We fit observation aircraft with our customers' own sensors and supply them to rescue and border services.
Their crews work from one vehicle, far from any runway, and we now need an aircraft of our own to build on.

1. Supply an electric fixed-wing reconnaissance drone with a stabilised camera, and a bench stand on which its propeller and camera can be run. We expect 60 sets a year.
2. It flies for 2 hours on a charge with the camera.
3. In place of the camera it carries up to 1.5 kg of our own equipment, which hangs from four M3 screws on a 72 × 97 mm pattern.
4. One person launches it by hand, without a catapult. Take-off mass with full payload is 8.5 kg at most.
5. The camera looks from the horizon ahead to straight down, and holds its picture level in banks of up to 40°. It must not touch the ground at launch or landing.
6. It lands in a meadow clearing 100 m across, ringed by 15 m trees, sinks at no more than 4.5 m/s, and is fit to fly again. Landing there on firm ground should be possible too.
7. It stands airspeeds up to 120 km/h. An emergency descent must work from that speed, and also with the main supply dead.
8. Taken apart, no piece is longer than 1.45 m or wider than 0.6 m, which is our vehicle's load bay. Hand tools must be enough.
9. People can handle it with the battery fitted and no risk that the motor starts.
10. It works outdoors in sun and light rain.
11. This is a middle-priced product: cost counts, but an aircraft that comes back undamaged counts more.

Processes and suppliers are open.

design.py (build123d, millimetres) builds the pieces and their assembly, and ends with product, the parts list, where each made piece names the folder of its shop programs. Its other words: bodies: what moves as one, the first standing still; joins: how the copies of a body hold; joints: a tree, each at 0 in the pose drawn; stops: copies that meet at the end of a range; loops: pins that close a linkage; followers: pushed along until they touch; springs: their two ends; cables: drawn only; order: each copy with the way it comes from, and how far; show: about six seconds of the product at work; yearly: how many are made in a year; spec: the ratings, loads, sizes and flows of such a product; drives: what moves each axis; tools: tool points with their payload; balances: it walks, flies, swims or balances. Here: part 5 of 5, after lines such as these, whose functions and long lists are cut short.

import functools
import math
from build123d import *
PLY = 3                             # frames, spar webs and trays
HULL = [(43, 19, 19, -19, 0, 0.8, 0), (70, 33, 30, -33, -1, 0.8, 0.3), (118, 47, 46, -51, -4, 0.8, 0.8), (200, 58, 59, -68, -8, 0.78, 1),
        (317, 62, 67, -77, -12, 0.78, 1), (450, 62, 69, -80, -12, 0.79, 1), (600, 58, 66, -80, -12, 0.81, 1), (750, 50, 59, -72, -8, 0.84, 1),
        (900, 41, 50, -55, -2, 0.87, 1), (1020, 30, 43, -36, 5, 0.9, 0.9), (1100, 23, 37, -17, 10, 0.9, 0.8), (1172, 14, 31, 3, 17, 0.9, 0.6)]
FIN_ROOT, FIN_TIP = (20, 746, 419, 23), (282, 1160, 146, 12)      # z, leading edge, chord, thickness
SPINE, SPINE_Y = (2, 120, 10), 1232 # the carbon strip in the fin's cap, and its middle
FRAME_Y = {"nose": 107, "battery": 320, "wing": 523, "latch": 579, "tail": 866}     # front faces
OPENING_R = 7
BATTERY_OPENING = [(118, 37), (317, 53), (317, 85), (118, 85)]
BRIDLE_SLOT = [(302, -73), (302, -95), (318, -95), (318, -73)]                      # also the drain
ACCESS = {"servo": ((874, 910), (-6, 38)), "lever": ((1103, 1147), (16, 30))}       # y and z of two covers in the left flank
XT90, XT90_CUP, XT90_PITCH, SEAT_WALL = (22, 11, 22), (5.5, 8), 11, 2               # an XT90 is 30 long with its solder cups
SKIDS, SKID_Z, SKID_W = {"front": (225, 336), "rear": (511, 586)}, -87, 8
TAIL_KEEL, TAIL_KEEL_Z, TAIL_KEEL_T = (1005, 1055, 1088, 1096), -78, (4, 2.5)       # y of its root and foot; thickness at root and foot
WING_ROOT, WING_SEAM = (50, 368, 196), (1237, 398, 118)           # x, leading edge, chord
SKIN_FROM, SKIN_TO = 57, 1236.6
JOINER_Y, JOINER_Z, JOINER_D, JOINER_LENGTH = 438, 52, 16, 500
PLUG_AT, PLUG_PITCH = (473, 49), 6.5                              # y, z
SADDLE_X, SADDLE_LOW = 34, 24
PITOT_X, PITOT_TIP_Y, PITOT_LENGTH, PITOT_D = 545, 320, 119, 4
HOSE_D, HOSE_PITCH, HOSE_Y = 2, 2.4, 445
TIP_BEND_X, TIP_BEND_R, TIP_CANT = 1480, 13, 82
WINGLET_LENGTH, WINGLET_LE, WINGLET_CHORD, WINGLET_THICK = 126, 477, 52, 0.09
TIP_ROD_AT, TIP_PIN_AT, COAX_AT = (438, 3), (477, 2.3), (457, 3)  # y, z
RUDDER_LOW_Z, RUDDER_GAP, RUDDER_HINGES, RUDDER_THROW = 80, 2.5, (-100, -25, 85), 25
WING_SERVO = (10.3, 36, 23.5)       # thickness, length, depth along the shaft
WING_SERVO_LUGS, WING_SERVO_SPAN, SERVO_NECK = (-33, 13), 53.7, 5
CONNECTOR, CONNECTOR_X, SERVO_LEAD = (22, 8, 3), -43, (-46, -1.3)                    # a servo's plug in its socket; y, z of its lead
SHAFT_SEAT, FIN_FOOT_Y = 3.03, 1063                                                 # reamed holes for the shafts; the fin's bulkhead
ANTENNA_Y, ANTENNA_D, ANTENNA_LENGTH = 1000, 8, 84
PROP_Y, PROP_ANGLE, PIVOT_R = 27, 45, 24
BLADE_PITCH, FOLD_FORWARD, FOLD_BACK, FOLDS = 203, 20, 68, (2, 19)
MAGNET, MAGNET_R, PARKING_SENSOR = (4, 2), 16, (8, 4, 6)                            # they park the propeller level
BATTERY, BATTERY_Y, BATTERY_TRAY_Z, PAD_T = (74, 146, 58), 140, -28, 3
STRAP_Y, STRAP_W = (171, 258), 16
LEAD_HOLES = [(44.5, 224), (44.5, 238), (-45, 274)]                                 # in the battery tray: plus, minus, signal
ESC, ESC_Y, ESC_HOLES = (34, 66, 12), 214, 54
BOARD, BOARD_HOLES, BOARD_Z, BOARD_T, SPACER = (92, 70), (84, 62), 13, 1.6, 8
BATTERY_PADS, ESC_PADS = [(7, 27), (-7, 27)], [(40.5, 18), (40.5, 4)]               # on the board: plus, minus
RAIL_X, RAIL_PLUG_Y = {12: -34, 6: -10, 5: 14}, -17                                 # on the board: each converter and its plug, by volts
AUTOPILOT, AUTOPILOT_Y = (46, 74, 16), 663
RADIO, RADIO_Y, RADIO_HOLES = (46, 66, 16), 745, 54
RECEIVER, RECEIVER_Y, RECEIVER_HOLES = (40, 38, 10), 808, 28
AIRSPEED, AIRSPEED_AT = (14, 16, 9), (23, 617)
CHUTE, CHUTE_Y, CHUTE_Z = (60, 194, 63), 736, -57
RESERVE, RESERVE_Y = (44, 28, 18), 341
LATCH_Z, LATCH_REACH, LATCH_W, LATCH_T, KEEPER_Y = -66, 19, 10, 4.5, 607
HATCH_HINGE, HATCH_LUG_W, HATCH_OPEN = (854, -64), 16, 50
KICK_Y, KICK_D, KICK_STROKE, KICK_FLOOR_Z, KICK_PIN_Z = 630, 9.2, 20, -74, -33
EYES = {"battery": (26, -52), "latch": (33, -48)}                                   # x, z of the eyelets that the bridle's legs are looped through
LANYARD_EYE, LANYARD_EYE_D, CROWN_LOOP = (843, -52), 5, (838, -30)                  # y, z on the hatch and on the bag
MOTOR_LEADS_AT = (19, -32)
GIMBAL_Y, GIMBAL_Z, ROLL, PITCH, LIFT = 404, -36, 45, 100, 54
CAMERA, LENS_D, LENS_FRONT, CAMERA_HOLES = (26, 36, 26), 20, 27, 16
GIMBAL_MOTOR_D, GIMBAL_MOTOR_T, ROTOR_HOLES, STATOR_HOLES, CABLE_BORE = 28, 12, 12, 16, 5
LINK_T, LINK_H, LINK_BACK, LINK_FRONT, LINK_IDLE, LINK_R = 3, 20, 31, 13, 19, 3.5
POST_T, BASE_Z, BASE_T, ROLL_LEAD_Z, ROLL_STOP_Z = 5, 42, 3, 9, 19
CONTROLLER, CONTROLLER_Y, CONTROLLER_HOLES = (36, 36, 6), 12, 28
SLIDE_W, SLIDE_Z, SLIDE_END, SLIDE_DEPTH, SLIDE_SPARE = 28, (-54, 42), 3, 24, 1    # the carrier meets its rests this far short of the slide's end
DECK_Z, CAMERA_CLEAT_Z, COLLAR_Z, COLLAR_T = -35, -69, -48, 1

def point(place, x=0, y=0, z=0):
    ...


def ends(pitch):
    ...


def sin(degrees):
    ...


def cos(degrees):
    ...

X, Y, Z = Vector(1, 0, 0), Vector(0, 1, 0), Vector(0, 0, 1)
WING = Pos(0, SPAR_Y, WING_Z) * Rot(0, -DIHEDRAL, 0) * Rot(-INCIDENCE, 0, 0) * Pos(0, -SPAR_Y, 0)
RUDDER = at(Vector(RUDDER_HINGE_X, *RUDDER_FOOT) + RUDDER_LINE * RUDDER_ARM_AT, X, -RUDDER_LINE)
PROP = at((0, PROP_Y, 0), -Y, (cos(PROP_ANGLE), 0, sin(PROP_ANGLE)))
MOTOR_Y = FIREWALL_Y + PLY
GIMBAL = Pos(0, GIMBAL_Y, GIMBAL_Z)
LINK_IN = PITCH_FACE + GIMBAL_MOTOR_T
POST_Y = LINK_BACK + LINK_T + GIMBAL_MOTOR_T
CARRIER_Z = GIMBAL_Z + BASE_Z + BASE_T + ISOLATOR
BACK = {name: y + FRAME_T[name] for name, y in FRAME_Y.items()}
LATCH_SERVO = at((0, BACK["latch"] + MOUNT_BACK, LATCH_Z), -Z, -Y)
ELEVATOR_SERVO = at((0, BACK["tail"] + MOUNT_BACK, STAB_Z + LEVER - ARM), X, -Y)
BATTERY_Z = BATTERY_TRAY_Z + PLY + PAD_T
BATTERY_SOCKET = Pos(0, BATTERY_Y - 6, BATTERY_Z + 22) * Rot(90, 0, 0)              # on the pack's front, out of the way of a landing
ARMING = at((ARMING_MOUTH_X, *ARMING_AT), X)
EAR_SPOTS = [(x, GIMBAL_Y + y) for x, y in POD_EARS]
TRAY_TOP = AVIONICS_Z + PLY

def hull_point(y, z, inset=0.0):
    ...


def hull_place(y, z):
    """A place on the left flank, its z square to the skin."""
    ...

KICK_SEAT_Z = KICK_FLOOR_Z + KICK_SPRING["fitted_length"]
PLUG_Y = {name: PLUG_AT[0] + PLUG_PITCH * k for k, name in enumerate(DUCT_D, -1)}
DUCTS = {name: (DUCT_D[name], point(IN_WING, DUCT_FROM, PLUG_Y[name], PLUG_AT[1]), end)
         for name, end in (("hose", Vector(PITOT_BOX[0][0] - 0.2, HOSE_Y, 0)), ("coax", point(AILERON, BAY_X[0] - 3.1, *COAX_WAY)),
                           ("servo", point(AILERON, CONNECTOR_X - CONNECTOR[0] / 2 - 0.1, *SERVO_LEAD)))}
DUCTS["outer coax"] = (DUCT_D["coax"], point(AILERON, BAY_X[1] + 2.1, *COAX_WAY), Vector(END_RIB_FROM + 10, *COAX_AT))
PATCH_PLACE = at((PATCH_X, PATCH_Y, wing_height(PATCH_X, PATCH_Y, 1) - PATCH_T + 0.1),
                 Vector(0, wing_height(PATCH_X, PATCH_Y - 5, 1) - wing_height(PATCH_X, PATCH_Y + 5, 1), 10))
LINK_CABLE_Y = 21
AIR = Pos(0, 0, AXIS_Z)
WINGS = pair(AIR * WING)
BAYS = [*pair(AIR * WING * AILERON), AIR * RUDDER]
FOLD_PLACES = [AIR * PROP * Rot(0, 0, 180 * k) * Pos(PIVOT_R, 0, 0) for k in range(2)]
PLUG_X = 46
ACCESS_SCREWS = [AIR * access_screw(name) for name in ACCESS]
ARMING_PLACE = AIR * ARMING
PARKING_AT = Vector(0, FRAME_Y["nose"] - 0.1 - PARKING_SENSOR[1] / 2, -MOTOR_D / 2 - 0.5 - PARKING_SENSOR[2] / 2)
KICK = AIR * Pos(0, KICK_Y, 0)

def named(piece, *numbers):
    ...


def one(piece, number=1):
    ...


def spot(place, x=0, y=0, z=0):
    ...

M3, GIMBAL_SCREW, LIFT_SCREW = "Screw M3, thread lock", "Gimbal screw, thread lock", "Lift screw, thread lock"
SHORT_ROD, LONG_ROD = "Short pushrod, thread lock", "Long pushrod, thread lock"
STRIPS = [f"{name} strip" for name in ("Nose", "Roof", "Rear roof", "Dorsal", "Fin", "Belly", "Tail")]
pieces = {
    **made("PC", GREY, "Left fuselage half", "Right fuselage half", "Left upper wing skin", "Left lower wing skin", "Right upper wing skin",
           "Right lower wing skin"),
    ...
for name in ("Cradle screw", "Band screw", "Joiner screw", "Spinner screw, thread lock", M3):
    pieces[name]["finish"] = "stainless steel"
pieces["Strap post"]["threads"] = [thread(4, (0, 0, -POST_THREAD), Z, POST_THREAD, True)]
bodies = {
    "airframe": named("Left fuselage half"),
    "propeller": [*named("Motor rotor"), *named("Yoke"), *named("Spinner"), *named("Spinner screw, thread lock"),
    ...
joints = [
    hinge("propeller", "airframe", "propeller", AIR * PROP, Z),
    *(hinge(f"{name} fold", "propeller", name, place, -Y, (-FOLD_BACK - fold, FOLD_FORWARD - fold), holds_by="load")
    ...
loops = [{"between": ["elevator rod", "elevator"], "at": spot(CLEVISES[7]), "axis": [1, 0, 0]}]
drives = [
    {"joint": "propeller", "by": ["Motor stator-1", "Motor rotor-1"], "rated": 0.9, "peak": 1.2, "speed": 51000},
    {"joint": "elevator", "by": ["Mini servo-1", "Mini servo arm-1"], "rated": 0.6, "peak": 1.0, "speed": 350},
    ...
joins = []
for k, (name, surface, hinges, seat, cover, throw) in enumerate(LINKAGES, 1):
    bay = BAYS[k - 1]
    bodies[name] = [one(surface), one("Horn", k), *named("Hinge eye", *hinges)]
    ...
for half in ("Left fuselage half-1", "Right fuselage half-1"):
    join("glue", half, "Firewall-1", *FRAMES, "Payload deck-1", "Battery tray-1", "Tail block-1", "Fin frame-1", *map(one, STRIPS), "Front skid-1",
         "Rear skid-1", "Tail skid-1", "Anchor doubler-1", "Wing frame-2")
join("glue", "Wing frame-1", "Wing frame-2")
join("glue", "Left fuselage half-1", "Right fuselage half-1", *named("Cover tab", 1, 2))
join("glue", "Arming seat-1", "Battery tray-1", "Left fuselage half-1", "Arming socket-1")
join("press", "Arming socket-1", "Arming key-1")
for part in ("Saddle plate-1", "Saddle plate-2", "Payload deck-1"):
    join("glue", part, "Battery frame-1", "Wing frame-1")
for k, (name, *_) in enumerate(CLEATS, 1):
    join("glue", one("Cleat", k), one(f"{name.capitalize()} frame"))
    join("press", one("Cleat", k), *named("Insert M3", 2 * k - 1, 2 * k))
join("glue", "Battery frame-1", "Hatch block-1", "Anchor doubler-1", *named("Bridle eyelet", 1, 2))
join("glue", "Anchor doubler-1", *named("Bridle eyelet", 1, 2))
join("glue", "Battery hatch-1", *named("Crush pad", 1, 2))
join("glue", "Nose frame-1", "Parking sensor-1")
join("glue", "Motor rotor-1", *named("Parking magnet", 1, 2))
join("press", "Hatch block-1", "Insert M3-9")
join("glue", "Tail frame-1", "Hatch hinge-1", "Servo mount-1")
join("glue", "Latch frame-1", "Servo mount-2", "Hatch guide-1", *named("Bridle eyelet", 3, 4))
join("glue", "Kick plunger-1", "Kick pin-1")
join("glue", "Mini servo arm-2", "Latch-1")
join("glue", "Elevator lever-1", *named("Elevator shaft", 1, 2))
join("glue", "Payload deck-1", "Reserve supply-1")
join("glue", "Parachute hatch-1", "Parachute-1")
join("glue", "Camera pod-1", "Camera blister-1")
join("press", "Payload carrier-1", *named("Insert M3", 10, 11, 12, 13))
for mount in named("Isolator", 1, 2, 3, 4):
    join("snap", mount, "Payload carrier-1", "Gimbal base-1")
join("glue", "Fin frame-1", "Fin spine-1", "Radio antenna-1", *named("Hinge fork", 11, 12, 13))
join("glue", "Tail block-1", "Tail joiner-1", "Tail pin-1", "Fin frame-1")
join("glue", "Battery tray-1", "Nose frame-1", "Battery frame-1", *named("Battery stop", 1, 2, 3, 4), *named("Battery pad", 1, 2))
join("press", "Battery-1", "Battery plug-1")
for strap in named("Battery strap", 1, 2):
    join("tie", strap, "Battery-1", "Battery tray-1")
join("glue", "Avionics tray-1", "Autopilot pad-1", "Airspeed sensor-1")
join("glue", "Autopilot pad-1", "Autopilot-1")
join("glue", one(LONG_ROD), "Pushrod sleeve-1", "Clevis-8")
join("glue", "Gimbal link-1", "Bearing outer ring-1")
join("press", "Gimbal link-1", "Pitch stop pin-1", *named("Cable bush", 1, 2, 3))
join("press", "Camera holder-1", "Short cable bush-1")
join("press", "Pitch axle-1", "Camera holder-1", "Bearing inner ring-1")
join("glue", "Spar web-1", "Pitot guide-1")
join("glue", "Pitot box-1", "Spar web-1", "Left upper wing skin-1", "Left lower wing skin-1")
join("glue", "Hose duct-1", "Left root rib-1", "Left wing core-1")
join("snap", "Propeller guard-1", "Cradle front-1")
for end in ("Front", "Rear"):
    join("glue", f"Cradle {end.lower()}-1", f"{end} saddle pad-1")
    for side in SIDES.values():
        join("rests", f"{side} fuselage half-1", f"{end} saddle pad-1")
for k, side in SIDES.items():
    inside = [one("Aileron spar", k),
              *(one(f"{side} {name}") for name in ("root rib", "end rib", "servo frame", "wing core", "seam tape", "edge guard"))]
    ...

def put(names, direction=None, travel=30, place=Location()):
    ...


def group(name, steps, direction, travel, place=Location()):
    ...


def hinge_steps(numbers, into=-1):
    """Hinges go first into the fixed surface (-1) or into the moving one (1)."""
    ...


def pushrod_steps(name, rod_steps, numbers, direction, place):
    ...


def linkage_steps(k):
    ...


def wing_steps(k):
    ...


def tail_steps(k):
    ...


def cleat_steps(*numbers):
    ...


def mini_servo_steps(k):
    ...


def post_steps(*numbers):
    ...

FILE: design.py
def cover_steps(k, name):
    """The tongue goes under the skin, then the cover swings shut."""
    (front, _), heights = ACCESS[name]
    pivot = spot(AIR * hull_place(front, sum(heights) / 2))
    return [{"put": [one(f"Elevator {name} cover")], "turn": {"at": pivot, "axis": [0, 0, -1], "angle": 5}, "path": [[0, 6, 0], [20, 0, 0]]},
            put(one("Cover screw", k), Z, 12, ACCESS_SCREWS[k - 1])]


camera_lift = [put("Wing frame-1"), put("Wing frame-2", Y, 10), *cleat_steps(2), put(["Lift rail-1", "Lift carriage-1"], -Y, 40),
               put(named(LIFT_SCREW, 1, 2, 3, 4), Y, 15),
               *group("carrier", [put("Payload carrier-1"), put(named("Insert M3", 10, 11, 12, 13), -Z, 8)], -Y, 10),
               put(named(M3, 24, 25, 26, 27), -Y, 12)]
# Tray, deck, saddle plates and longerons space the frames, so they go into the shell as one
skeleton = [put("Battery frame-1"), put("Anchor doubler-1", -Y, 10), put(named("Bridle eyelet", 1, 2), Y, 10), *cleat_steps(1),
            put("Hatch block-1", -Y, 10), put("Insert M3-9", Z, 8),
            put(named("Board spacer", 1, 2, 3, 4), -Y, 10), put(named("Lock nut M3", 3, 4, 5, 6), Y, 10), put("Power board-1", -Y, 40),
            put(named("Board screw", 1, 2, 3, 4), -Y, 10),
            *group("battery tray", [put("Battery tray-1"), put([*named("Battery stop", 1, 2, 3, 4), *named("Battery pad", 1, 2)], Z, 10),
                                    put("Arming seat-1", -Z, 10)], -Y, 15),
            put("Nose frame-1", -Y, 10), put("Parking sensor-1", -Y, 10),
            *group("deck", [put("Payload deck-1"), put("Reserve supply-1", Z, 10)], Y, 40),
            put(named("Saddle plate", 1, 2), Y, 10), put("Centre sleeve-1", X, 110), put(["Wing socket-1", *named("Pin bush", 1, 3)], X, 20),
            put(["Wing socket-2", *named("Pin bush", 2, 4)], -X, 20), *group("wing frame", camera_lift, Y, 170), put("Longeron-1", X, 15),
            *group("latch frame", [put("Latch frame-1"), put(named("Bridle eyelet", 3, 4), -Y, 10), *cleat_steps(3), put("Hatch guide-1", Y, 10),
                                   *mini_servo_steps(2)], -X, 20),
            *group("tail frame", [put("Tail frame-1"), *cleat_steps(4), put("Hatch hinge-1", -Y, 20), *mini_servo_steps(1)], -X, 20),
            put("Longeron-2", -X, 15)]
tail_inside = [put("Tail block-1"), put("Elevator lever-1", Z, 25), put(named("Elevator shaft", 1, 2), X, 100)]
camera_unit = [put("Camera holder-1"), put("Short cable bush-1", -X, 8), put([one("Gimbal stator", 2), one("Gimbal rotor", 2)], X, 10),
               put(named(GIMBAL_SCREW, 7, 8), -X, 8)]
# The axle is pressed into its bearing first, and then into the holder while an anvil has the camera's place: no force goes through the balls
pitch_bearing = [put(["Bearing outer ring-1", "Bearing inner ring-1"]), put("Pitch axle-1", -X, 12)]
gimbal = [put("Gimbal link-1"), put("Cable bush-1", -Y, 8), put(named("Cable bush", 2, 3), X, 8),
          put([one("Gimbal stator", 1), one("Gimbal rotor", 1)], Y, 10), put(named(GIMBAL_SCREW, 3, 4), -Y, 10),
          *group("camera", camera_unit, -Y, 50), put(named(GIMBAL_SCREW, 5, 6), X, 10), *group("pitch bearing", pitch_bearing, -X, 12),
          put("Pitch stop pin-1", -X, 12), put("Camera-1", -Z, 30), put(named(GIMBAL_SCREW, 9, 10), Z, 10),
          *group("gimbal base", [put("Gimbal base-1"), put("Gimbal controller-1", Z, 10), put(named(GIMBAL_SCREW, 11, 12), -Z, 10)], Y, 40),
          put(named(GIMBAL_SCREW, 1, 2), Y, 10)]
avionics = [put("Avionics tray-1"), put(["Autopilot pad-1", "Radio-1", "Navigation receiver-1", "Airspeed sensor-1"], Z, 20),
            put("Autopilot-1", Z, 20), put(named(M3, 16, 17, 18, 19), -Z, 12)]
chute_hatch = [put("Parachute hatch-1"), put("Kick spring-1", Z, 70), put("Kick plunger-1", Z, 60), put("Kick pin-1", X, 15), put("Parachute-1", Z, 40)]
cradle = [put("Cradle side-1"), put(named("Corner bracket", 2, 3, 6, 7), -X, 20), put(named("Cradle screw", *range(1, 33, 2)), X, 15),
          put("Cradle front-1", -Y, 20), put(named("Cradle screw", *range(33, 41, 2)), -Y, 15), put("Cradle rear-1", Y, 20),
          put(named("Cradle screw", *range(41, 49, 2)), Y, 15),
          put(named("Corner bracket", 1, 4, 5, 8), -X, 60), put(named("Cradle screw", *range(34, 41, 2)), -Y, 15),
          put(named("Cradle screw", *range(42, 49, 2)), Y, 15),
          put("Cradle side-2", -X, 20), put(named("Cradle screw", *range(2, 33, 2)), -X, 15), put("Front saddle pad-1", -Y, 15),
          put("Rear saddle pad-1", Y, 15)]
order = [
    put("Left fuselage half-1"), *post_steps(1, 3), put([*map(one, STRIPS)], -X, 25), put(named("Cover tab", 1, 2), -X, 70),
    put("Firewall-1", -X, 50), *group("skeleton", skeleton, -X, 140), put("Arming socket-1", X, 35),
    *group("tail block", tail_inside, -X, 90),
    *pushrod_steps("elevator", [put(one(LONG_ROD)), put("Pushrod sleeve-1", Y, 220), put("Jam nut-4", -Y, 12)], (7, 8), Z, Location()),
    *group("fin frame", [put("Fin frame-1"), put(["Fin spine-1", "Radio antenna-1"], Z, 20), put("Servo connector-3", X, 20, BAYS[2]),
                         *group("rudder", [put("Rudder-1"), *hinge_steps((11, 12, 13), 1)], X, 25)], -X, 50),
    *group("right half", [put("Right fuselage half-1"), *post_steps(2, 4)], -X, 90), put(["Front skid-1", "Rear skid-1", "Tail skid-1"], -Z, 20),
    *linkage_steps(3), put(["Tail joiner-1", "Tail pin-1"], X, 170), *tail_steps(1), *tail_steps(2), *cover_steps(1, "servo"), *cover_steps(2, "lever"),
    {"group": "motor", "steps": [put(["Motor stator-1", "Motor rotor-1"]), put(named("Parking magnet", 1, 2), Y, 10)]},
    {"put": ["@motor"], "path": [[0, 130, 0], [0, 0, 100]]}, put(named(M3, 10, 11, 12, 13), -Y, 12),
    {**put("Motor controller-1", Z, 120), "turn": {"at": spot(AIR, 0, ESC_Y, BATTERY_TRAY_Z), "axis": [0, 0, 1], "angle": 90}}, put(named(M3, 14, 15), Z, 12),
    *group("avionics", avionics, -Z, 130), put(named(M3, 5, 6, 7, 8), -Z, 12), put("Latch-1", -Z, 20),
    put(named("Isolator", 1, 2, 3, 4), -Z, 15), *group("gimbal", gimbal, -Z, 110),
    *group("pod", [put("Camera pod-1"), put("Camera blister-1", -Z, 10)], -Z, 110), put(named(M3, 20, 21, 22, 23), -Z, 12),
    put("Camera hatch-1", -Z, 60), put(named(M3, 1, 2, 3, 4), -Z, 20),
    {"group": "parachute hatch", "steps": chute_hatch},
    {**put("@parachute hatch", -Z, 100), "aside": dict.fromkeys(bodies["latch"], [-12.5, 0, -5.2])},
    put("Hinge screw-1", X, 40), put("Lock nut M3-7", -X, 12),
    put("Wing joiner-1", X, 320), *wing_steps(1), *wing_steps(2), put(named("Wing band", 1, 2), Z, 15), put(named("Band screw", 1, 2, 3, 4), Z, 15),
    put("Yoke-1", -Y, 15), put(one("Set screw, thread lock", 1), Y, 8, PROP), put(one("Set screw, thread lock", 2), -Y, 8, PROP),
    put("Spinner-1", -Y, 30), put("Spinner screw, thread lock-1", -Y, 30),
    *(step for k, place in enumerate(FOLD_PLACES, 1)
      for step in (put(one("Propeller blade", k), X, 20, place), put(one("Pivot screw", k), Y, 25, place),
                   put(one("Lock nut M3", k), -Y, 10, place))),
    put("Battery-1", Z, 100), {"put": named("Battery strap", 1, 2), "in_place": "tied"}, put("Battery plug-1", Z, 60),
    {"group": "battery hatch", "steps": [put("Battery hatch-1"), put(named("Crush pad", 1, 2), -Z, 25)]},
    {"put": ["@battery hatch"], "turn": {"at": spot(AIR, 0, BATTERY_OPENING[0][0], HULL[2][2]), "axis": [1, 0, 0], "angle": 6},
     "path": [[0, 8, 3], [0, 0, 40]]}, put(one(M3, 9), Z, 12),
    *group("cradle", cradle, -Z, 150), put("Propeller guard-1", Z, 620), put("Arming key-1", Z, 15, ARMING_PLACE),
]


# ---------------------------------------------------------------- cables
def cable(d, finish, *way_points, bend=8):
    """A lead laid from corner to corner with round bends; a name among the corners hands it on to that body."""
    corners, carriers = [], ["airframe"]
    for item in way_points:
        if isinstance(item, str):
            carriers[-1] = item
        else:
            corners.append(point(AIR, *item))
            carriers.append(carriers[-1])
    legs = [b - a for a, b in zip(corners, corners[1:])]
    turns = [0, *(max(math.tan(math.radians(a.get_angle(b)) / 2), 0.2) for a, b in zip(legs, legs[1:])), 0]
    radii = [0.98 * leg.length / max(turns[k] + turns[k + 1], 0.2) for k, leg in enumerate(legs)]
    reach = [turn * min(bend * d, *radii[max(k - 1, 0):k + 1]) for k, turn in enumerate(turns)]
    marks = []
    for k, leg in enumerate(legs):
        along = leg.normalized()
        for carrier, place in ((carriers[k], corners[k] + along * reach[k]), (carriers[k + 1], corners[k + 1] - along * reach[k + 1])):
            if not marks or marks[-1][2] != along or (place - marks[-1][1]).length > 1.5:
                marks.append((carrier, place, along))
    marks[-1] = (carriers[-1], corners[-1], along)
    return {"d": d, "finish": finish, "through": [[carrier, [round(v, 2) for v in place], [round(v, 3) for v in along]]
                                                  for carrier, place, along in marks]}


def cores(lead, *finishes):
    """The single cores of a lead, lying side by side within its thickness."""
    pitch = 360 / len(finishes)
    radius = lead["d"] / 2 / (1 + sin(pitch / 2))
    before = Vector(lead["through"][0][2])
    across, frames = Plane((0, 0, 0), z_dir=before).x_dir, []
    for carrier, place, along in lead["through"]:
        heading = Vector(along)
        across -= (before + heading) * across.dot(heading) / (1 + before.dot(heading))
        frames.append((carrier, Vector(place), across * radius, heading.cross(across) * radius, along))
        before = heading
    return [{"d": round(1.85 * radius * sin(pitch / 2), 1), "finish": finish,
             "through": [[carrier, [round(v, 2) for v in place + u * cos(k * pitch) + w * sin(k * pitch)], along]
                         for carrier, place, u, w, along in frames]} for k, finish in enumerate(finishes)]


def servo_lead(*way_points):
    """Plus, minus and signal."""
    return cores(cable(3, SIGNAL, *way_points), RED, BLACK, "orange rubber")


def supply_lead(d, *way_points):
    return cores(cable(d, SIGNAL, *way_points), RED, BLACK)


def on(place, *spots):
    return [tuple(point(place, *s)) for s in spots]


def mirrored(spots, side):
    return [(side * x, y, z) for x, y, z in spots]


LANE_Z, LOW_LANE_Z, TAIL_LANE_Z, RAIL_Z = 47, 36, 37.5, BOARD_Z + RAIL_PLUG_Y
LOOP_Y, LOOP_Z, TAIL_LOOP_Y = (545, 570), -22, (985, 957)
PORT_Z = {"autopilot": TRAY_TOP + PAD_T + AUTOPILOT[2], "radio": TRAY_TOP + RADIO[2], "receiver": TRAY_TOP + RECEIVER[2],
          "airspeed": TRAY_TOP + AIRSPEED[2]}
PORTS = {"supply": ("autopilot", AUTOPILOT_Y - 27), "servos": ("autopilot", AUTOPILOT_Y - 12), "rear": ("autopilot", AUTOPILOT_Y + 27),
         "radio": ("radio", RADIO_Y - 20),
         "antenna": ("radio", RADIO_Y + 20), "receiver": ("receiver", RECEIVER_Y), "hose": ("airspeed", AIRSPEED_AT[1] - 4),
         "airspeed": ("airspeed", AIRSPEED_AT[1] + 4)}
BOARD_FRONT, BOARD_PLUGS = FRAME_Y["battery"] - SPACER - BOARD_T, FRAME_Y["battery"] - SPACER + 7
ESC_Z, ESC_FRONT, ESC_REAR = BATTERY_TRAY_Z - 7, ESC_Y - ESC[1] / 2, ESC_Y + ESC[1] / 2
PLUG_TOP, OVER_BATTERY_Z = point(BATTERY_SOCKET, y=22), BATTERY_Z + BATTERY[2] + 6
CONTROLLER_PORT = (GIMBAL_Y + CONTROLLER_Y, GIMBAL_Z + BASE_Z + BASE_T + CONTROLLER[2])
RESERVE_Z = DECK_Z + PLY + RESERVE[2]
RED, BLACK, SIGNAL, COAX, WEBBING = "red rubber", "black rubber", "grey plastic", "#b9885a plastic", "light grey fabric"


def into(port, x, z=LANE_Z):
    """Down from the lane under the roof into a socket."""
    unit, y = PORTS[port]
    return [(x, y, z), (x, y, PORT_Z[unit])]


def service_loop(x, onward=None):
    """A hanging loop of 120 mm, so that the avionics tray is plugged in below the belly and then lifted into place."""
    front, rear = LOOP_Y
    return [(x, front, LANE_Z), (x, front, LOOP_Z), (onward or x, rear, LOOP_Z), (onward or x, rear, LANE_Z)]


def loom(x):
    """Aft over the camera's carrier, up behind the wing's sleeve into the lane, and through the service loop."""
    return [(x, 452, LOW_LANE_Z), (x, 492, LANE_Z), *service_loop(x)]


def tail_loop(x):
    rear, front = TAIL_LOOP_Y
    return [(x, rear, TAIL_LANE_Z), (x, rear, 0), (x, front, 0), (x, front, TAIL_LANE_Z)]


def from_tail(x):
    return [(x, FRAME_Y["tail"] - 14, TAIL_LANE_Z), (x, RECEIVER_Y + 18, LANE_Z)]


def to_carrier(lane, x, reach):
    """A hairpin over the carrier, which unrolls as the camera goes down."""
    y, z = CONTROLLER_PORT
    return [(lane, y + reach, LOW_LANE_Z), "camera carrier", (x, y + reach, z + 9), (x, y, z + 9), (x, y, z)]


def bay_lead(bay, side):
    """From a wing servo to its connector; the rest of this lead, 80 long, is folded in the bay"""
    return servo_lead(*on(AIR.inverse() * bay, *((side * x, *SERVO_LEAD) for x in (-SERVO_NECK - WING_SERVO[2], CONNECTOR_X + CONNECTOR[0] / 2))))


def from_controller(x, drop, back=0.0):
    """Over the gimbal's controller, under the carrier and down behind the roll motor."""
    y, z = CONTROLLER_PORT
    return ["camera carrier", (x, y, z), (x, y, z + 8), (x, y + 16, z + 8), (drop, y + 29, z - 1.5), (drop, y + 46 + back, z - 1.5)]


def motor_lead(k):
    angle, (x, z) = -59 + 10 * k, MOTOR_LEADS_AT
    x, z = (x + 0.9, z - 1.6) if k == 0 else (x - 0.5 + 1.4 * k, z + 0.8 + 0.8 * k)
    end = 8 + 6 * k
    return cable(2.8, BLACK, (22.4 * cos(angle), MOTOR_Y + 9, 22.4 * sin(angle)), (x, FRAME_Y["nose"] - 9, z), (x, 146 + 4 * k, z),
                 (end, ESC_FRONT - 10, ESC_Z), (end, ESC_FRONT, ESC_Z))


def in_duct(name, up=0.0):
    _, start, end = DUCTS[name]
    return on(WING, start + Z * up, end + Z * up)

def wing_leads(side):
    """Aileron servo and navigation antenna: from the plug out through their ducts, and from the socket to the avionics."""
    z, servo_y, coax_y = PLUG_AT[1], PLUG_Y["servo"], PLUG_Y["coax"]
    servo = [(PLUG_X + 18, servo_y, z), *in_duct("servo")]
    coax = [(PLUG_X + 18, coax_y, z), *in_duct("coax"), *in_duct("outer coax"), *on(WING, (SKIN_TO - 10, *COAX_AT))]
    tip = [*on(WING, (WING_SEAM[0] + 8, *COAX_AT), (1330, *COAX_AT)), *on(WING * PATCH_PLACE, (-40, 0, -2.2), (-15, 0, -2.2), (-4, 0, -0.9))]
    servo_lane, coax_lane = (10, 6) if side > 0 else (-9, -5.5)
    return [*servo_lead(*mirrored(servo, side)), cable(1.8, COAX, *mirrored(coax, side)), cable(1.8, COAX, *mirrored(tip, side)),
            *servo_lead((side * (PLUG_X - 15), servo_y, z), (servo_lane, servo_y, z), (servo_lane, 510, LANE_Z), *service_loop(servo_lane),
                        *into("servos", servo_lane)),
            cable(1.8, COAX, (side * (PLUG_X - 15), coax_y, z), (coax_lane, coax_y, z), (coax_lane, 510, LANE_Z), *service_loop(coax_lane),
                  *into("receiver", coax_lane))]


def pitot_hoses(step):
    """Total or static pressure: a 2 x 1 hose over its 1.4 nipple, through its duct to the left wing's plug, and from its socket to the sensor."""
    y, z, lane, port = PLUG_Y["hose"], PLUG_AT[1] + step, 18.6 - step, AIRSPEED_AT[0] - step
    in_wing = [*on(WING, (PITOT_X, PITOT_TIP_Y + PITOT_LENGTH, step), (PITOT_X, HOSE_Y + 0.2, step)), *in_duct("hose", step)[::-1]]
    return [cable(HOSE_D, "clear", *in_wing, (PLUG_X + 18, y, z), bend=4),
            cable(HOSE_D, "clear", (PLUG_X - 15, y, z), (lane, y, z - 5), (lane, y + 20, z - 6), (lane, 508, LANE_Z), *service_loop(lane, port),
                  *into("hose", port))]


def lanyard():
    """A ring of aramid cord, 2 kN, through the parachute hatch's eye and the loop of the canopy's crown line."""
    return cable(1.5, WEBBING, "parachute hatch", (0, *CROWN_LOOP), (9, *CROWN_LOOP), (9, *LANYARD_EYE), (-9, *LANYARD_EYE), (-9, *CROWN_LOOP),
                 (-1, *CROWN_LOOP), bend=3)


def bridle():
    """Flat aramid webbing, 10 wide. Its legs, 660 in front and 600 behind, hang the aircraft on its back with the camera up and the nose 13 degrees low,
    so that the roof at the nose frame and the front of the fin's cap, over its skins, touch together.
    The front leg lies along the left of the belly under tape that it tears off; the rest of both is folded in the bag."""
    bag, slot = CHUTE_Y - CHUTE[1] / 2, BRIDLE_SLOT[-1][0] - OPENING_R
    (x, z), behind = EYES["battery"], BACK["battery"] + 9
    eye = [(10, slot, -70), (-x, slot, z + 3), (-x, behind, z + 3), (x, behind, z + 3), (x, slot, z + 3), (12, slot, -70), (14, slot, -78)]
    taped = [tuple(hull_point(*place, -1.5)) for place in ((315, -72), (319, -65), (325, -56), (334, -48), (355, -45), (450, -45), (530, -45),
                                                           (570, -48), (594, -52))]
    (x, z), ahead = EYES["latch"], FRAME_Y["latch"] - 9
    return [cable(1.5, WEBBING, *eye, *taped, (40, 601, -48), "parachute hatch", (20, bag, -34)),
            cable(1.5, WEBBING, "parachute hatch", (12, bag, z + 5), "airframe", (x, 610, z), (x, ahead, z), (-x, ahead, z), (-x, 610, z),
                  "parachute hatch", (-12, bag, z + 5))]


# Rails, all from the battery (21.6 V, fuse and protection inside) through its anti-spark plug and the power board's shunt:
#   21.6 V, 45 A   through the arming key to the motor controller (80 A), 4 mm2 leads; three 2.5 mm2 phase leads to the motor, which draws 45 A
#                  at full throttle on a charged pack (15 A a cell); throttle, brake and parking by a signal lead from the autopilot. The controller
#                  feeds the parking sensor, and inches the stopped rotor on until a magnet stands over it: the blades then fold along the flanks
#   6 V, 5 A       the autopilot's servo rail, 0.75 mm2; from there 0.25 mm2 leads to the aileron, elevator and rudder servos and the camera lift,
#                  1 to 1.2 A each at stall
#   5 V, 3 A       the reserve supply, which passes the current and voltage signals on. One fused output feeds the autopilot, and from there
#                  navigation receiver and air data sensor; the other feeds only the latch servo, whose signal comes from the autopilot.
#                  With the battery or the 6 V rail lost, its 100 J work both for 10 s at 4 W and a stalled latch's 5 W.
#   12 V, 2 A      radio, and gimbal controller, which feeds both gimbal motors, their encoders and the camera
# Each converter has a fuse of its own. The stop button is on the ground station: the autopilot cuts and parks the motor,
# draws the camera in and turns the latch.
# The arming key, 250 behind the propeller, goes in last and comes out first. Pulling the battery plug isolates the pack.
# Each lead ends in a keyed plug, but those soldered to the power board; only the plugs that part in the field are drawn
(PLUS_PAD, MINUS_PAD), (PLUS_HOLE, MINUS_HOLE, SIGNAL_HOLE) = ([(x, BOARD_FRONT, BOARD_Z + z) for x, z in ESC_PADS], LEAD_HOLES)
ARMING_FRONT, ARMING_REAR = on(ARMING, *((x, 0, -XT90[2] - XT90_CUP[1]) for x in ends(XT90_PITCH)))
cables = [
    *(cable(4.5, colour, (side, PLUG_TOP.Y, PLUG_TOP.Z), (side, PLUG_TOP.Y, OVER_BATTERY_Z), (side, BOARD_FRONT - 40, OVER_BATTERY_Z),
            (x, BOARD_FRONT - 16, BOARD_Z + z), (x, BOARD_FRONT, BOARD_Z + z), bend=3)
      for side, colour, (x, z) in zip(ends(XT90_PITCH)[::-1], (RED, BLACK), BATTERY_PADS)),
    cable(4.5, RED, PLUS_PAD, (*PLUS_HOLE, PLUS_PAD[2]), (*PLUS_HOLE, ESC_Z - 11), (-8, PLUS_HOLE[1] + 10, ESC_Z - 15), (-8, ARMING_REAR[1], ESC_Z - 6),
          ARMING_REAR, bend=3),
    cable(4.5, RED, ARMING_FRONT, (6, *ARMING_FRONT[1:]), (6, ESC_REAR, ESC_Z), bend=3),
    cable(4.5, BLACK, MINUS_PAD, (*MINUS_HOLE, MINUS_PAD[2]), (*MINUS_HOLE, ESC_Z - 1), (ESC[0] / 2, MINUS_HOLE[1], ESC_Z - 1), bend=3),
    *(motor_lead(k) for k in (-1, 0, 1)),
    cable(1.5, SIGNAL, PARKING_AT - Y * PARKING_SENSOR[1] / 2, PARKING_AT - Y * 9, (-MOTOR_LEADS_AT[0], PARKING_AT.Y - 9, MOTOR_LEADS_AT[1] + 1),
          (-MOTOR_LEADS_AT[0], 150, MOTOR_LEADS_AT[1] - 1), (-10, ESC_FRONT - 10, ESC_Z), (-10, ESC_FRONT, ESC_Z), bend=4),
    cable(2, SIGNAL, (-14, ESC_REAR, ESC_Z), (-14, SIGNAL_HOLE[1], ESC_Z), (*SIGNAL_HOLE, ESC_Z), (*SIGNAL_HOLE, RAIL_Z),
          (-48.3, 300, RAIL_Z), (-48.3, 348, RAIL_Z), (-17, 348, LOW_LANE_Z), *loom(-17), *into("servos", -17), bend=4),
    cable(3.2, SIGNAL, (RAIL_X[5] + 2, BOARD_PLUGS, RAIL_Z), (RAIL_X[5] + 2, RESERVE_Y - 7, RAIL_Z), (RAIL_X[5] + 2, RESERVE_Y - 7, RESERVE_Z)),
    cable(3.2, SIGNAL, (14, RESERVE_Y + 7, RESERVE_Z), (14, RESERVE_Y + 7, LOW_LANE_Z), *loom(14), *into("supply", 14)),
    *supply_lead(2.5, (-14, RESERVE_Y + 7, RESERVE_Z), (-14, RESERVE_Y + 7, -8), (-51, 356, -8), (-51, 490, -8), (-34, 515, -8), (-34, 574, -8),
                 *on(LATCH_SERVO, (0, -8, -52), (0, -8, -29))),
    cable(1.5, SIGNAL, *on(LATCH_SERVO, (-3, 2, -29), (-3, 2, -40), (-3, 24, -55), (-3, 24, LATCH_Z - LANE_Z)), (-24, 630, LANE_Z), *into("servos", -19.5)),
    *supply_lead(3.2, (RAIL_X[6] + 1.5, BOARD_PLUGS + 3, RAIL_Z), (RAIL_X[6] + 1.5, RESERVE_Y, RAIL_Z), (-1.5, RESERVE_Y, LOW_LANE_Z), *loom(-1.5),
                 *into("servos", -1.5)),
    *supply_lead(2.5, (RAIL_X[12] + 4, BOARD_PLUGS, RAIL_Z), (RAIL_X[12] + 4, RESERVE_Y, RAIL_Z), (-13, RESERVE_Y, LOW_LANE_Z), *loom(-13),
                 *into("radio", -13)),
    *supply_lead(2.5, (RAIL_X[12], BOARD_PLUGS, RAIL_Z), (RAIL_X[12], 334, RAIL_Z), (-22, 334, LOW_LANE_Z), *to_carrier(-22, -11, 28)),
    cable(2, SIGNAL, *into("radio", 2.5)[::-1], *loom(2.5)[::-1], *to_carrier(2.5, 2.5, -32)),
    *servo_lead((22, 515, SLIDE_Z[1] - 36), (28, 513, -6), (32, 535, -4), (28, LOOP_Y[1], -4), (28, LOOP_Y[1], LANE_Z), (28, 626, LANE_Z),
                *into("servos", 18.5)),
    cable(1.5, BLACK, *from_controller(6.5, -3), *on(GIMBAL, (0, POST_Y + 12, ROLL_LEAD_Z), (0, POST_Y, ROLL_LEAD_Z))),
    cable(1.2, BLACK, *from_controller(9.5, 1, 1.5), *on(GIMBAL, (3, POST_Y + 13.5, 14), (0, POST_Y + 13.5, 0.9), (0, POST_Y, 0.9)), "camera link",
          *on(GIMBAL, (0, LINK_BACK - 5.5, 0.9), (14, LINK_BACK - 5.5, 0.9), (LINK_IN - 1.5, LINK_BACK - 5.5, 2),
              (LINK_IN - 1.5, GIMBAL_MOTOR_D / 2, 2)), bend=4),
    cable(1.2, SIGNAL, *from_controller(12.5, 5, 3), *on(GIMBAL, (5.5, POST_Y + 15.5, 14), (0, POST_Y + 15.5, -0.9), (0, POST_Y, -0.9)),
          "camera link",
          *on(GIMBAL, (0, LINK_BACK - 5.5, -0.9), (16, LINK_BACK - 5.5, -0.9), (23, LINK_CABLE_Y, 0), (LINK_IN + 7.6, LINK_CABLE_Y, 0),
              (LINK_IN + 7.6, 0, 0)), "camera",
          *on(GIMBAL, (CAMERA[0] / 2, 0, 0)), bend=4),
    *wing_leads(1), *wing_leads(-1),
    *(hose for step in ends(HOSE_PITCH) for hose in pitot_hoses(step)),
    cable(1.5, SIGNAL, *into("airspeed", AIRSPEED_AT[0], 42)[::-1], *into("supply", 18.5, 42)),
    cable(2, SIGNAL, *into("rear", -9)[::-1], *into("radio", -9)),
    cable(2, SIGNAL, *into("rear", 13)[::-1], *into("receiver", 13)),
    *servo_lead(*on(ELEVATOR_SERVO, (-6, -10, -22), (-38, -10, -22)), (-18, 918, TAIL_LANE_Z), *from_tail(-18), *into("rear", -18)),
    *(core for bay, side in zip(BAYS, (1, -1, -1)) for core in bay_lead(bay, side)),
    *servo_lead(*on(RUDDER, *((x - CONNECTOR_X, *SERVO_LEAD) for x in (CONNECTOR[0] / 2, 30))), (0, ANTENNA_Y + 28, 103), (0, ANTENNA_Y + 28, 33),
                *tail_loop(14), *from_tail(18), *into("rear", 18)),
    cable(2.5, COAX, (0, ANTENNA_Y, RUDDER_LOW_Z - 8), (0, ANTENNA_Y, 56), *tail_loop(-7)[1:], *from_tail(-7), *into("antenna", 0)),
    *bridle(), lanyard(),
]

product = {
    "name": "Fixed-wing reconnaissance drone on its cradle",
    "yearly": 60,
    "balances": True,
    "pieces": pieces,
    "bodies": bodies,
    "joins": joins,
    "joints": joints,
    "loops": loops,
    "drives": drives,
    "stops": [{"joint": "parachute hatch", "at": HATCH_OPEN, "between": ["Parachute hatch-1", "Hatch hinge-1"]},
              *({"joint": "kick plunger", "at": end, "between": ["Kick pin-1", "Parachute hatch-1"]} for end in (-1, KICK_STROKE)),
              {"joint": "camera lift", "at": 0, "between": ["Payload carrier-1", "Saddle plate-1"]},
              {"joint": "camera lift", "at": LIFT, "between": ["Lift carriage-1", "Lift rail-1"]},
              *({"joint": f"{name} blade fold", "at": limit - fold, "between": [one("Propeller blade", k), "Yoke-1"]}
                for k, name, fold in zip((1, 2), ("upper", "lower"), FOLDS) for limit in (-FOLD_BACK, FOLD_FORWARD))],
    "followers": [{"joint": "kick plunger", "between": ["Kick plunger-1", "Avionics tray-1"], "toward": 1}],
    "springs": [{"copy": "Kick spring-1", "from": ["parachute hatch", spot(KICK, z=KICK_FLOOR_Z)], "to": ["kick plunger", spot(KICK, z=KICK_SEAT_Z)]}],
    "tools": [{"on": "Payload carrier-1", "at": spot(AIR, 0, GIMBAL_Y + 47, CARRIER_Z), "payload_kg": 1.5}],
    "cables": cables,
    "order": order,
    "show": [{"move": {"upper blade fold": -FOLDS[0], "lower blade fold": -FOLDS[1], "propeller": 360, "camera lift": LIFT}, "seconds": 1.2},
             {"move": {"propeller": 1440, "left aileron": 20, "right aileron": -12, "rudder": 25, "elevator": 20, "camera pitch": 45,
                       "camera roll": ROLL}, "seconds": 1.1, "steady": True},
             {"move": {"propeller": 2880, "left aileron": -12, "right aileron": 20, "rudder": -25, "elevator": -20, "camera pitch": PITCH,
                       "camera roll": -ROLL}, "seconds": 1.4, "steady": True},
             {"move": {"propeller": 3600 - PROP_ANGLE, "left aileron": 0, "right aileron": 0, "rudder": 0, "elevator": 0, "camera pitch": 0,
                       "camera roll": 0}, "seconds": 1},
             {"move": {"upper blade fold": -FOLD_BACK - FOLDS[0], "lower blade fold": -FOLD_BACK - FOLDS[1], "camera lift": 0, "latch": 90}, "seconds": 1},
             {"move": {"parachute hatch": HATCH_OPEN}, "seconds": 0.7}],
    # 5.5 kg of aircraft, an estimated 2 kg of cradle and 2.4 kg of propeller guard; watts: the mean draw in cruise
    "spec": {"size": [3020, 1412, 596], "grams": 9900, "volts": 21.6, "watts": 150, "run_hours": 2, "use": "outdoor", "rpm": 8550,
             # At 7.7 kg, with the full payload in place of the camera: released at 120 km/h the parachute pulls 1,200 N on either leg even if its
             # slider fails, the propeller pulls 50 N, and 6 g load the payload with 90 N and, less the wing's own weight, its root with 105 N m:
             # 540 N at the joiner's end
             "loads": [*({"on": one(f"{name.capitalize()} frame"), "newtons": 1200, "way": [0, 0.6, -0.8], "at": spot(AIR, 0, FRAME_Y[name], z)}
                         for name, (_, z) in EYES.items()),
                       {"on": "Firewall-1", "newtons": 50, "way": [0, -1, 0]},
                       {"on": "Payload carrier-1", "newtons": 90, "way": [0, 0, -1], "at": spot(AIR, 0, GIMBAL_Y + 47, CARRIER_Z)},
                       {"on": "Wing joiner-1", "newtons": 540, "way": [0, 0, 1], "at": spot(AIR, JOINER_LENGTH / 2, JOINER_Y, JOINER_Z)},
                       # Under the canopy it lands at 4.0 m/s, with 50 g on turf. The crush pads take the battery, whose straps see half of that;
                       # the payload bears on the saddle plates; the fin takes 250 N anywhere along its cap, and each winglet 110 N
                       # for the instant in which it stops the outer wing's own mass
                       {"on": "Battery tray-1", "newtons": 370, "way": [0, 0, 1], "at": spot(AIR, 0, STRAP_Y[1], BATTERY_TRAY_Z)},
                       {"on": "Saddle plate-1", "newtons": 370, "way": [0, 0, 1], "at": spot(AIR, SADDLE_X + PLY / 2, EAR_SPOTS[-1][1], CARRIER_Z + PLY)},
                       {"on": "Fin frame-1", "newtons": 250, "way": [0, 0, -1], "at": spot(AIR, 0, FIN_TIP[1] + 40, FIN_TIP[0])},
                       {"on": "Fin spine-1", "newtons": 250, "way": [0, 0, -1], "at": spot(AIR, 0, SPINE_Y + SPINE[1] / 2, FIN_TIP[0])},
                       {"on": "Left wing tip-1", "newtons": 110, "way": [0, 0, -1],
                        "at": spot(WINGS[0], TIP_BEND_X + 28, WINGLET_LE + 15, WINGLET_LENGTH + 9)},
                       # A belly landing puts 500 N on a main skid, and 250 N on the light tail
                       {"on": "Front skid-1", "newtons": 500, "way": [0, 0, 1], "at": spot(AIR, 0, FRAME_Y["battery"], SKID_Z)},
                       {"on": "Tail skid-1", "newtons": 250, "way": [0, 0, 1], "at": spot(AIR, 0, FIN_FOOT_Y, TAIL_KEEL_Z)}]},
}
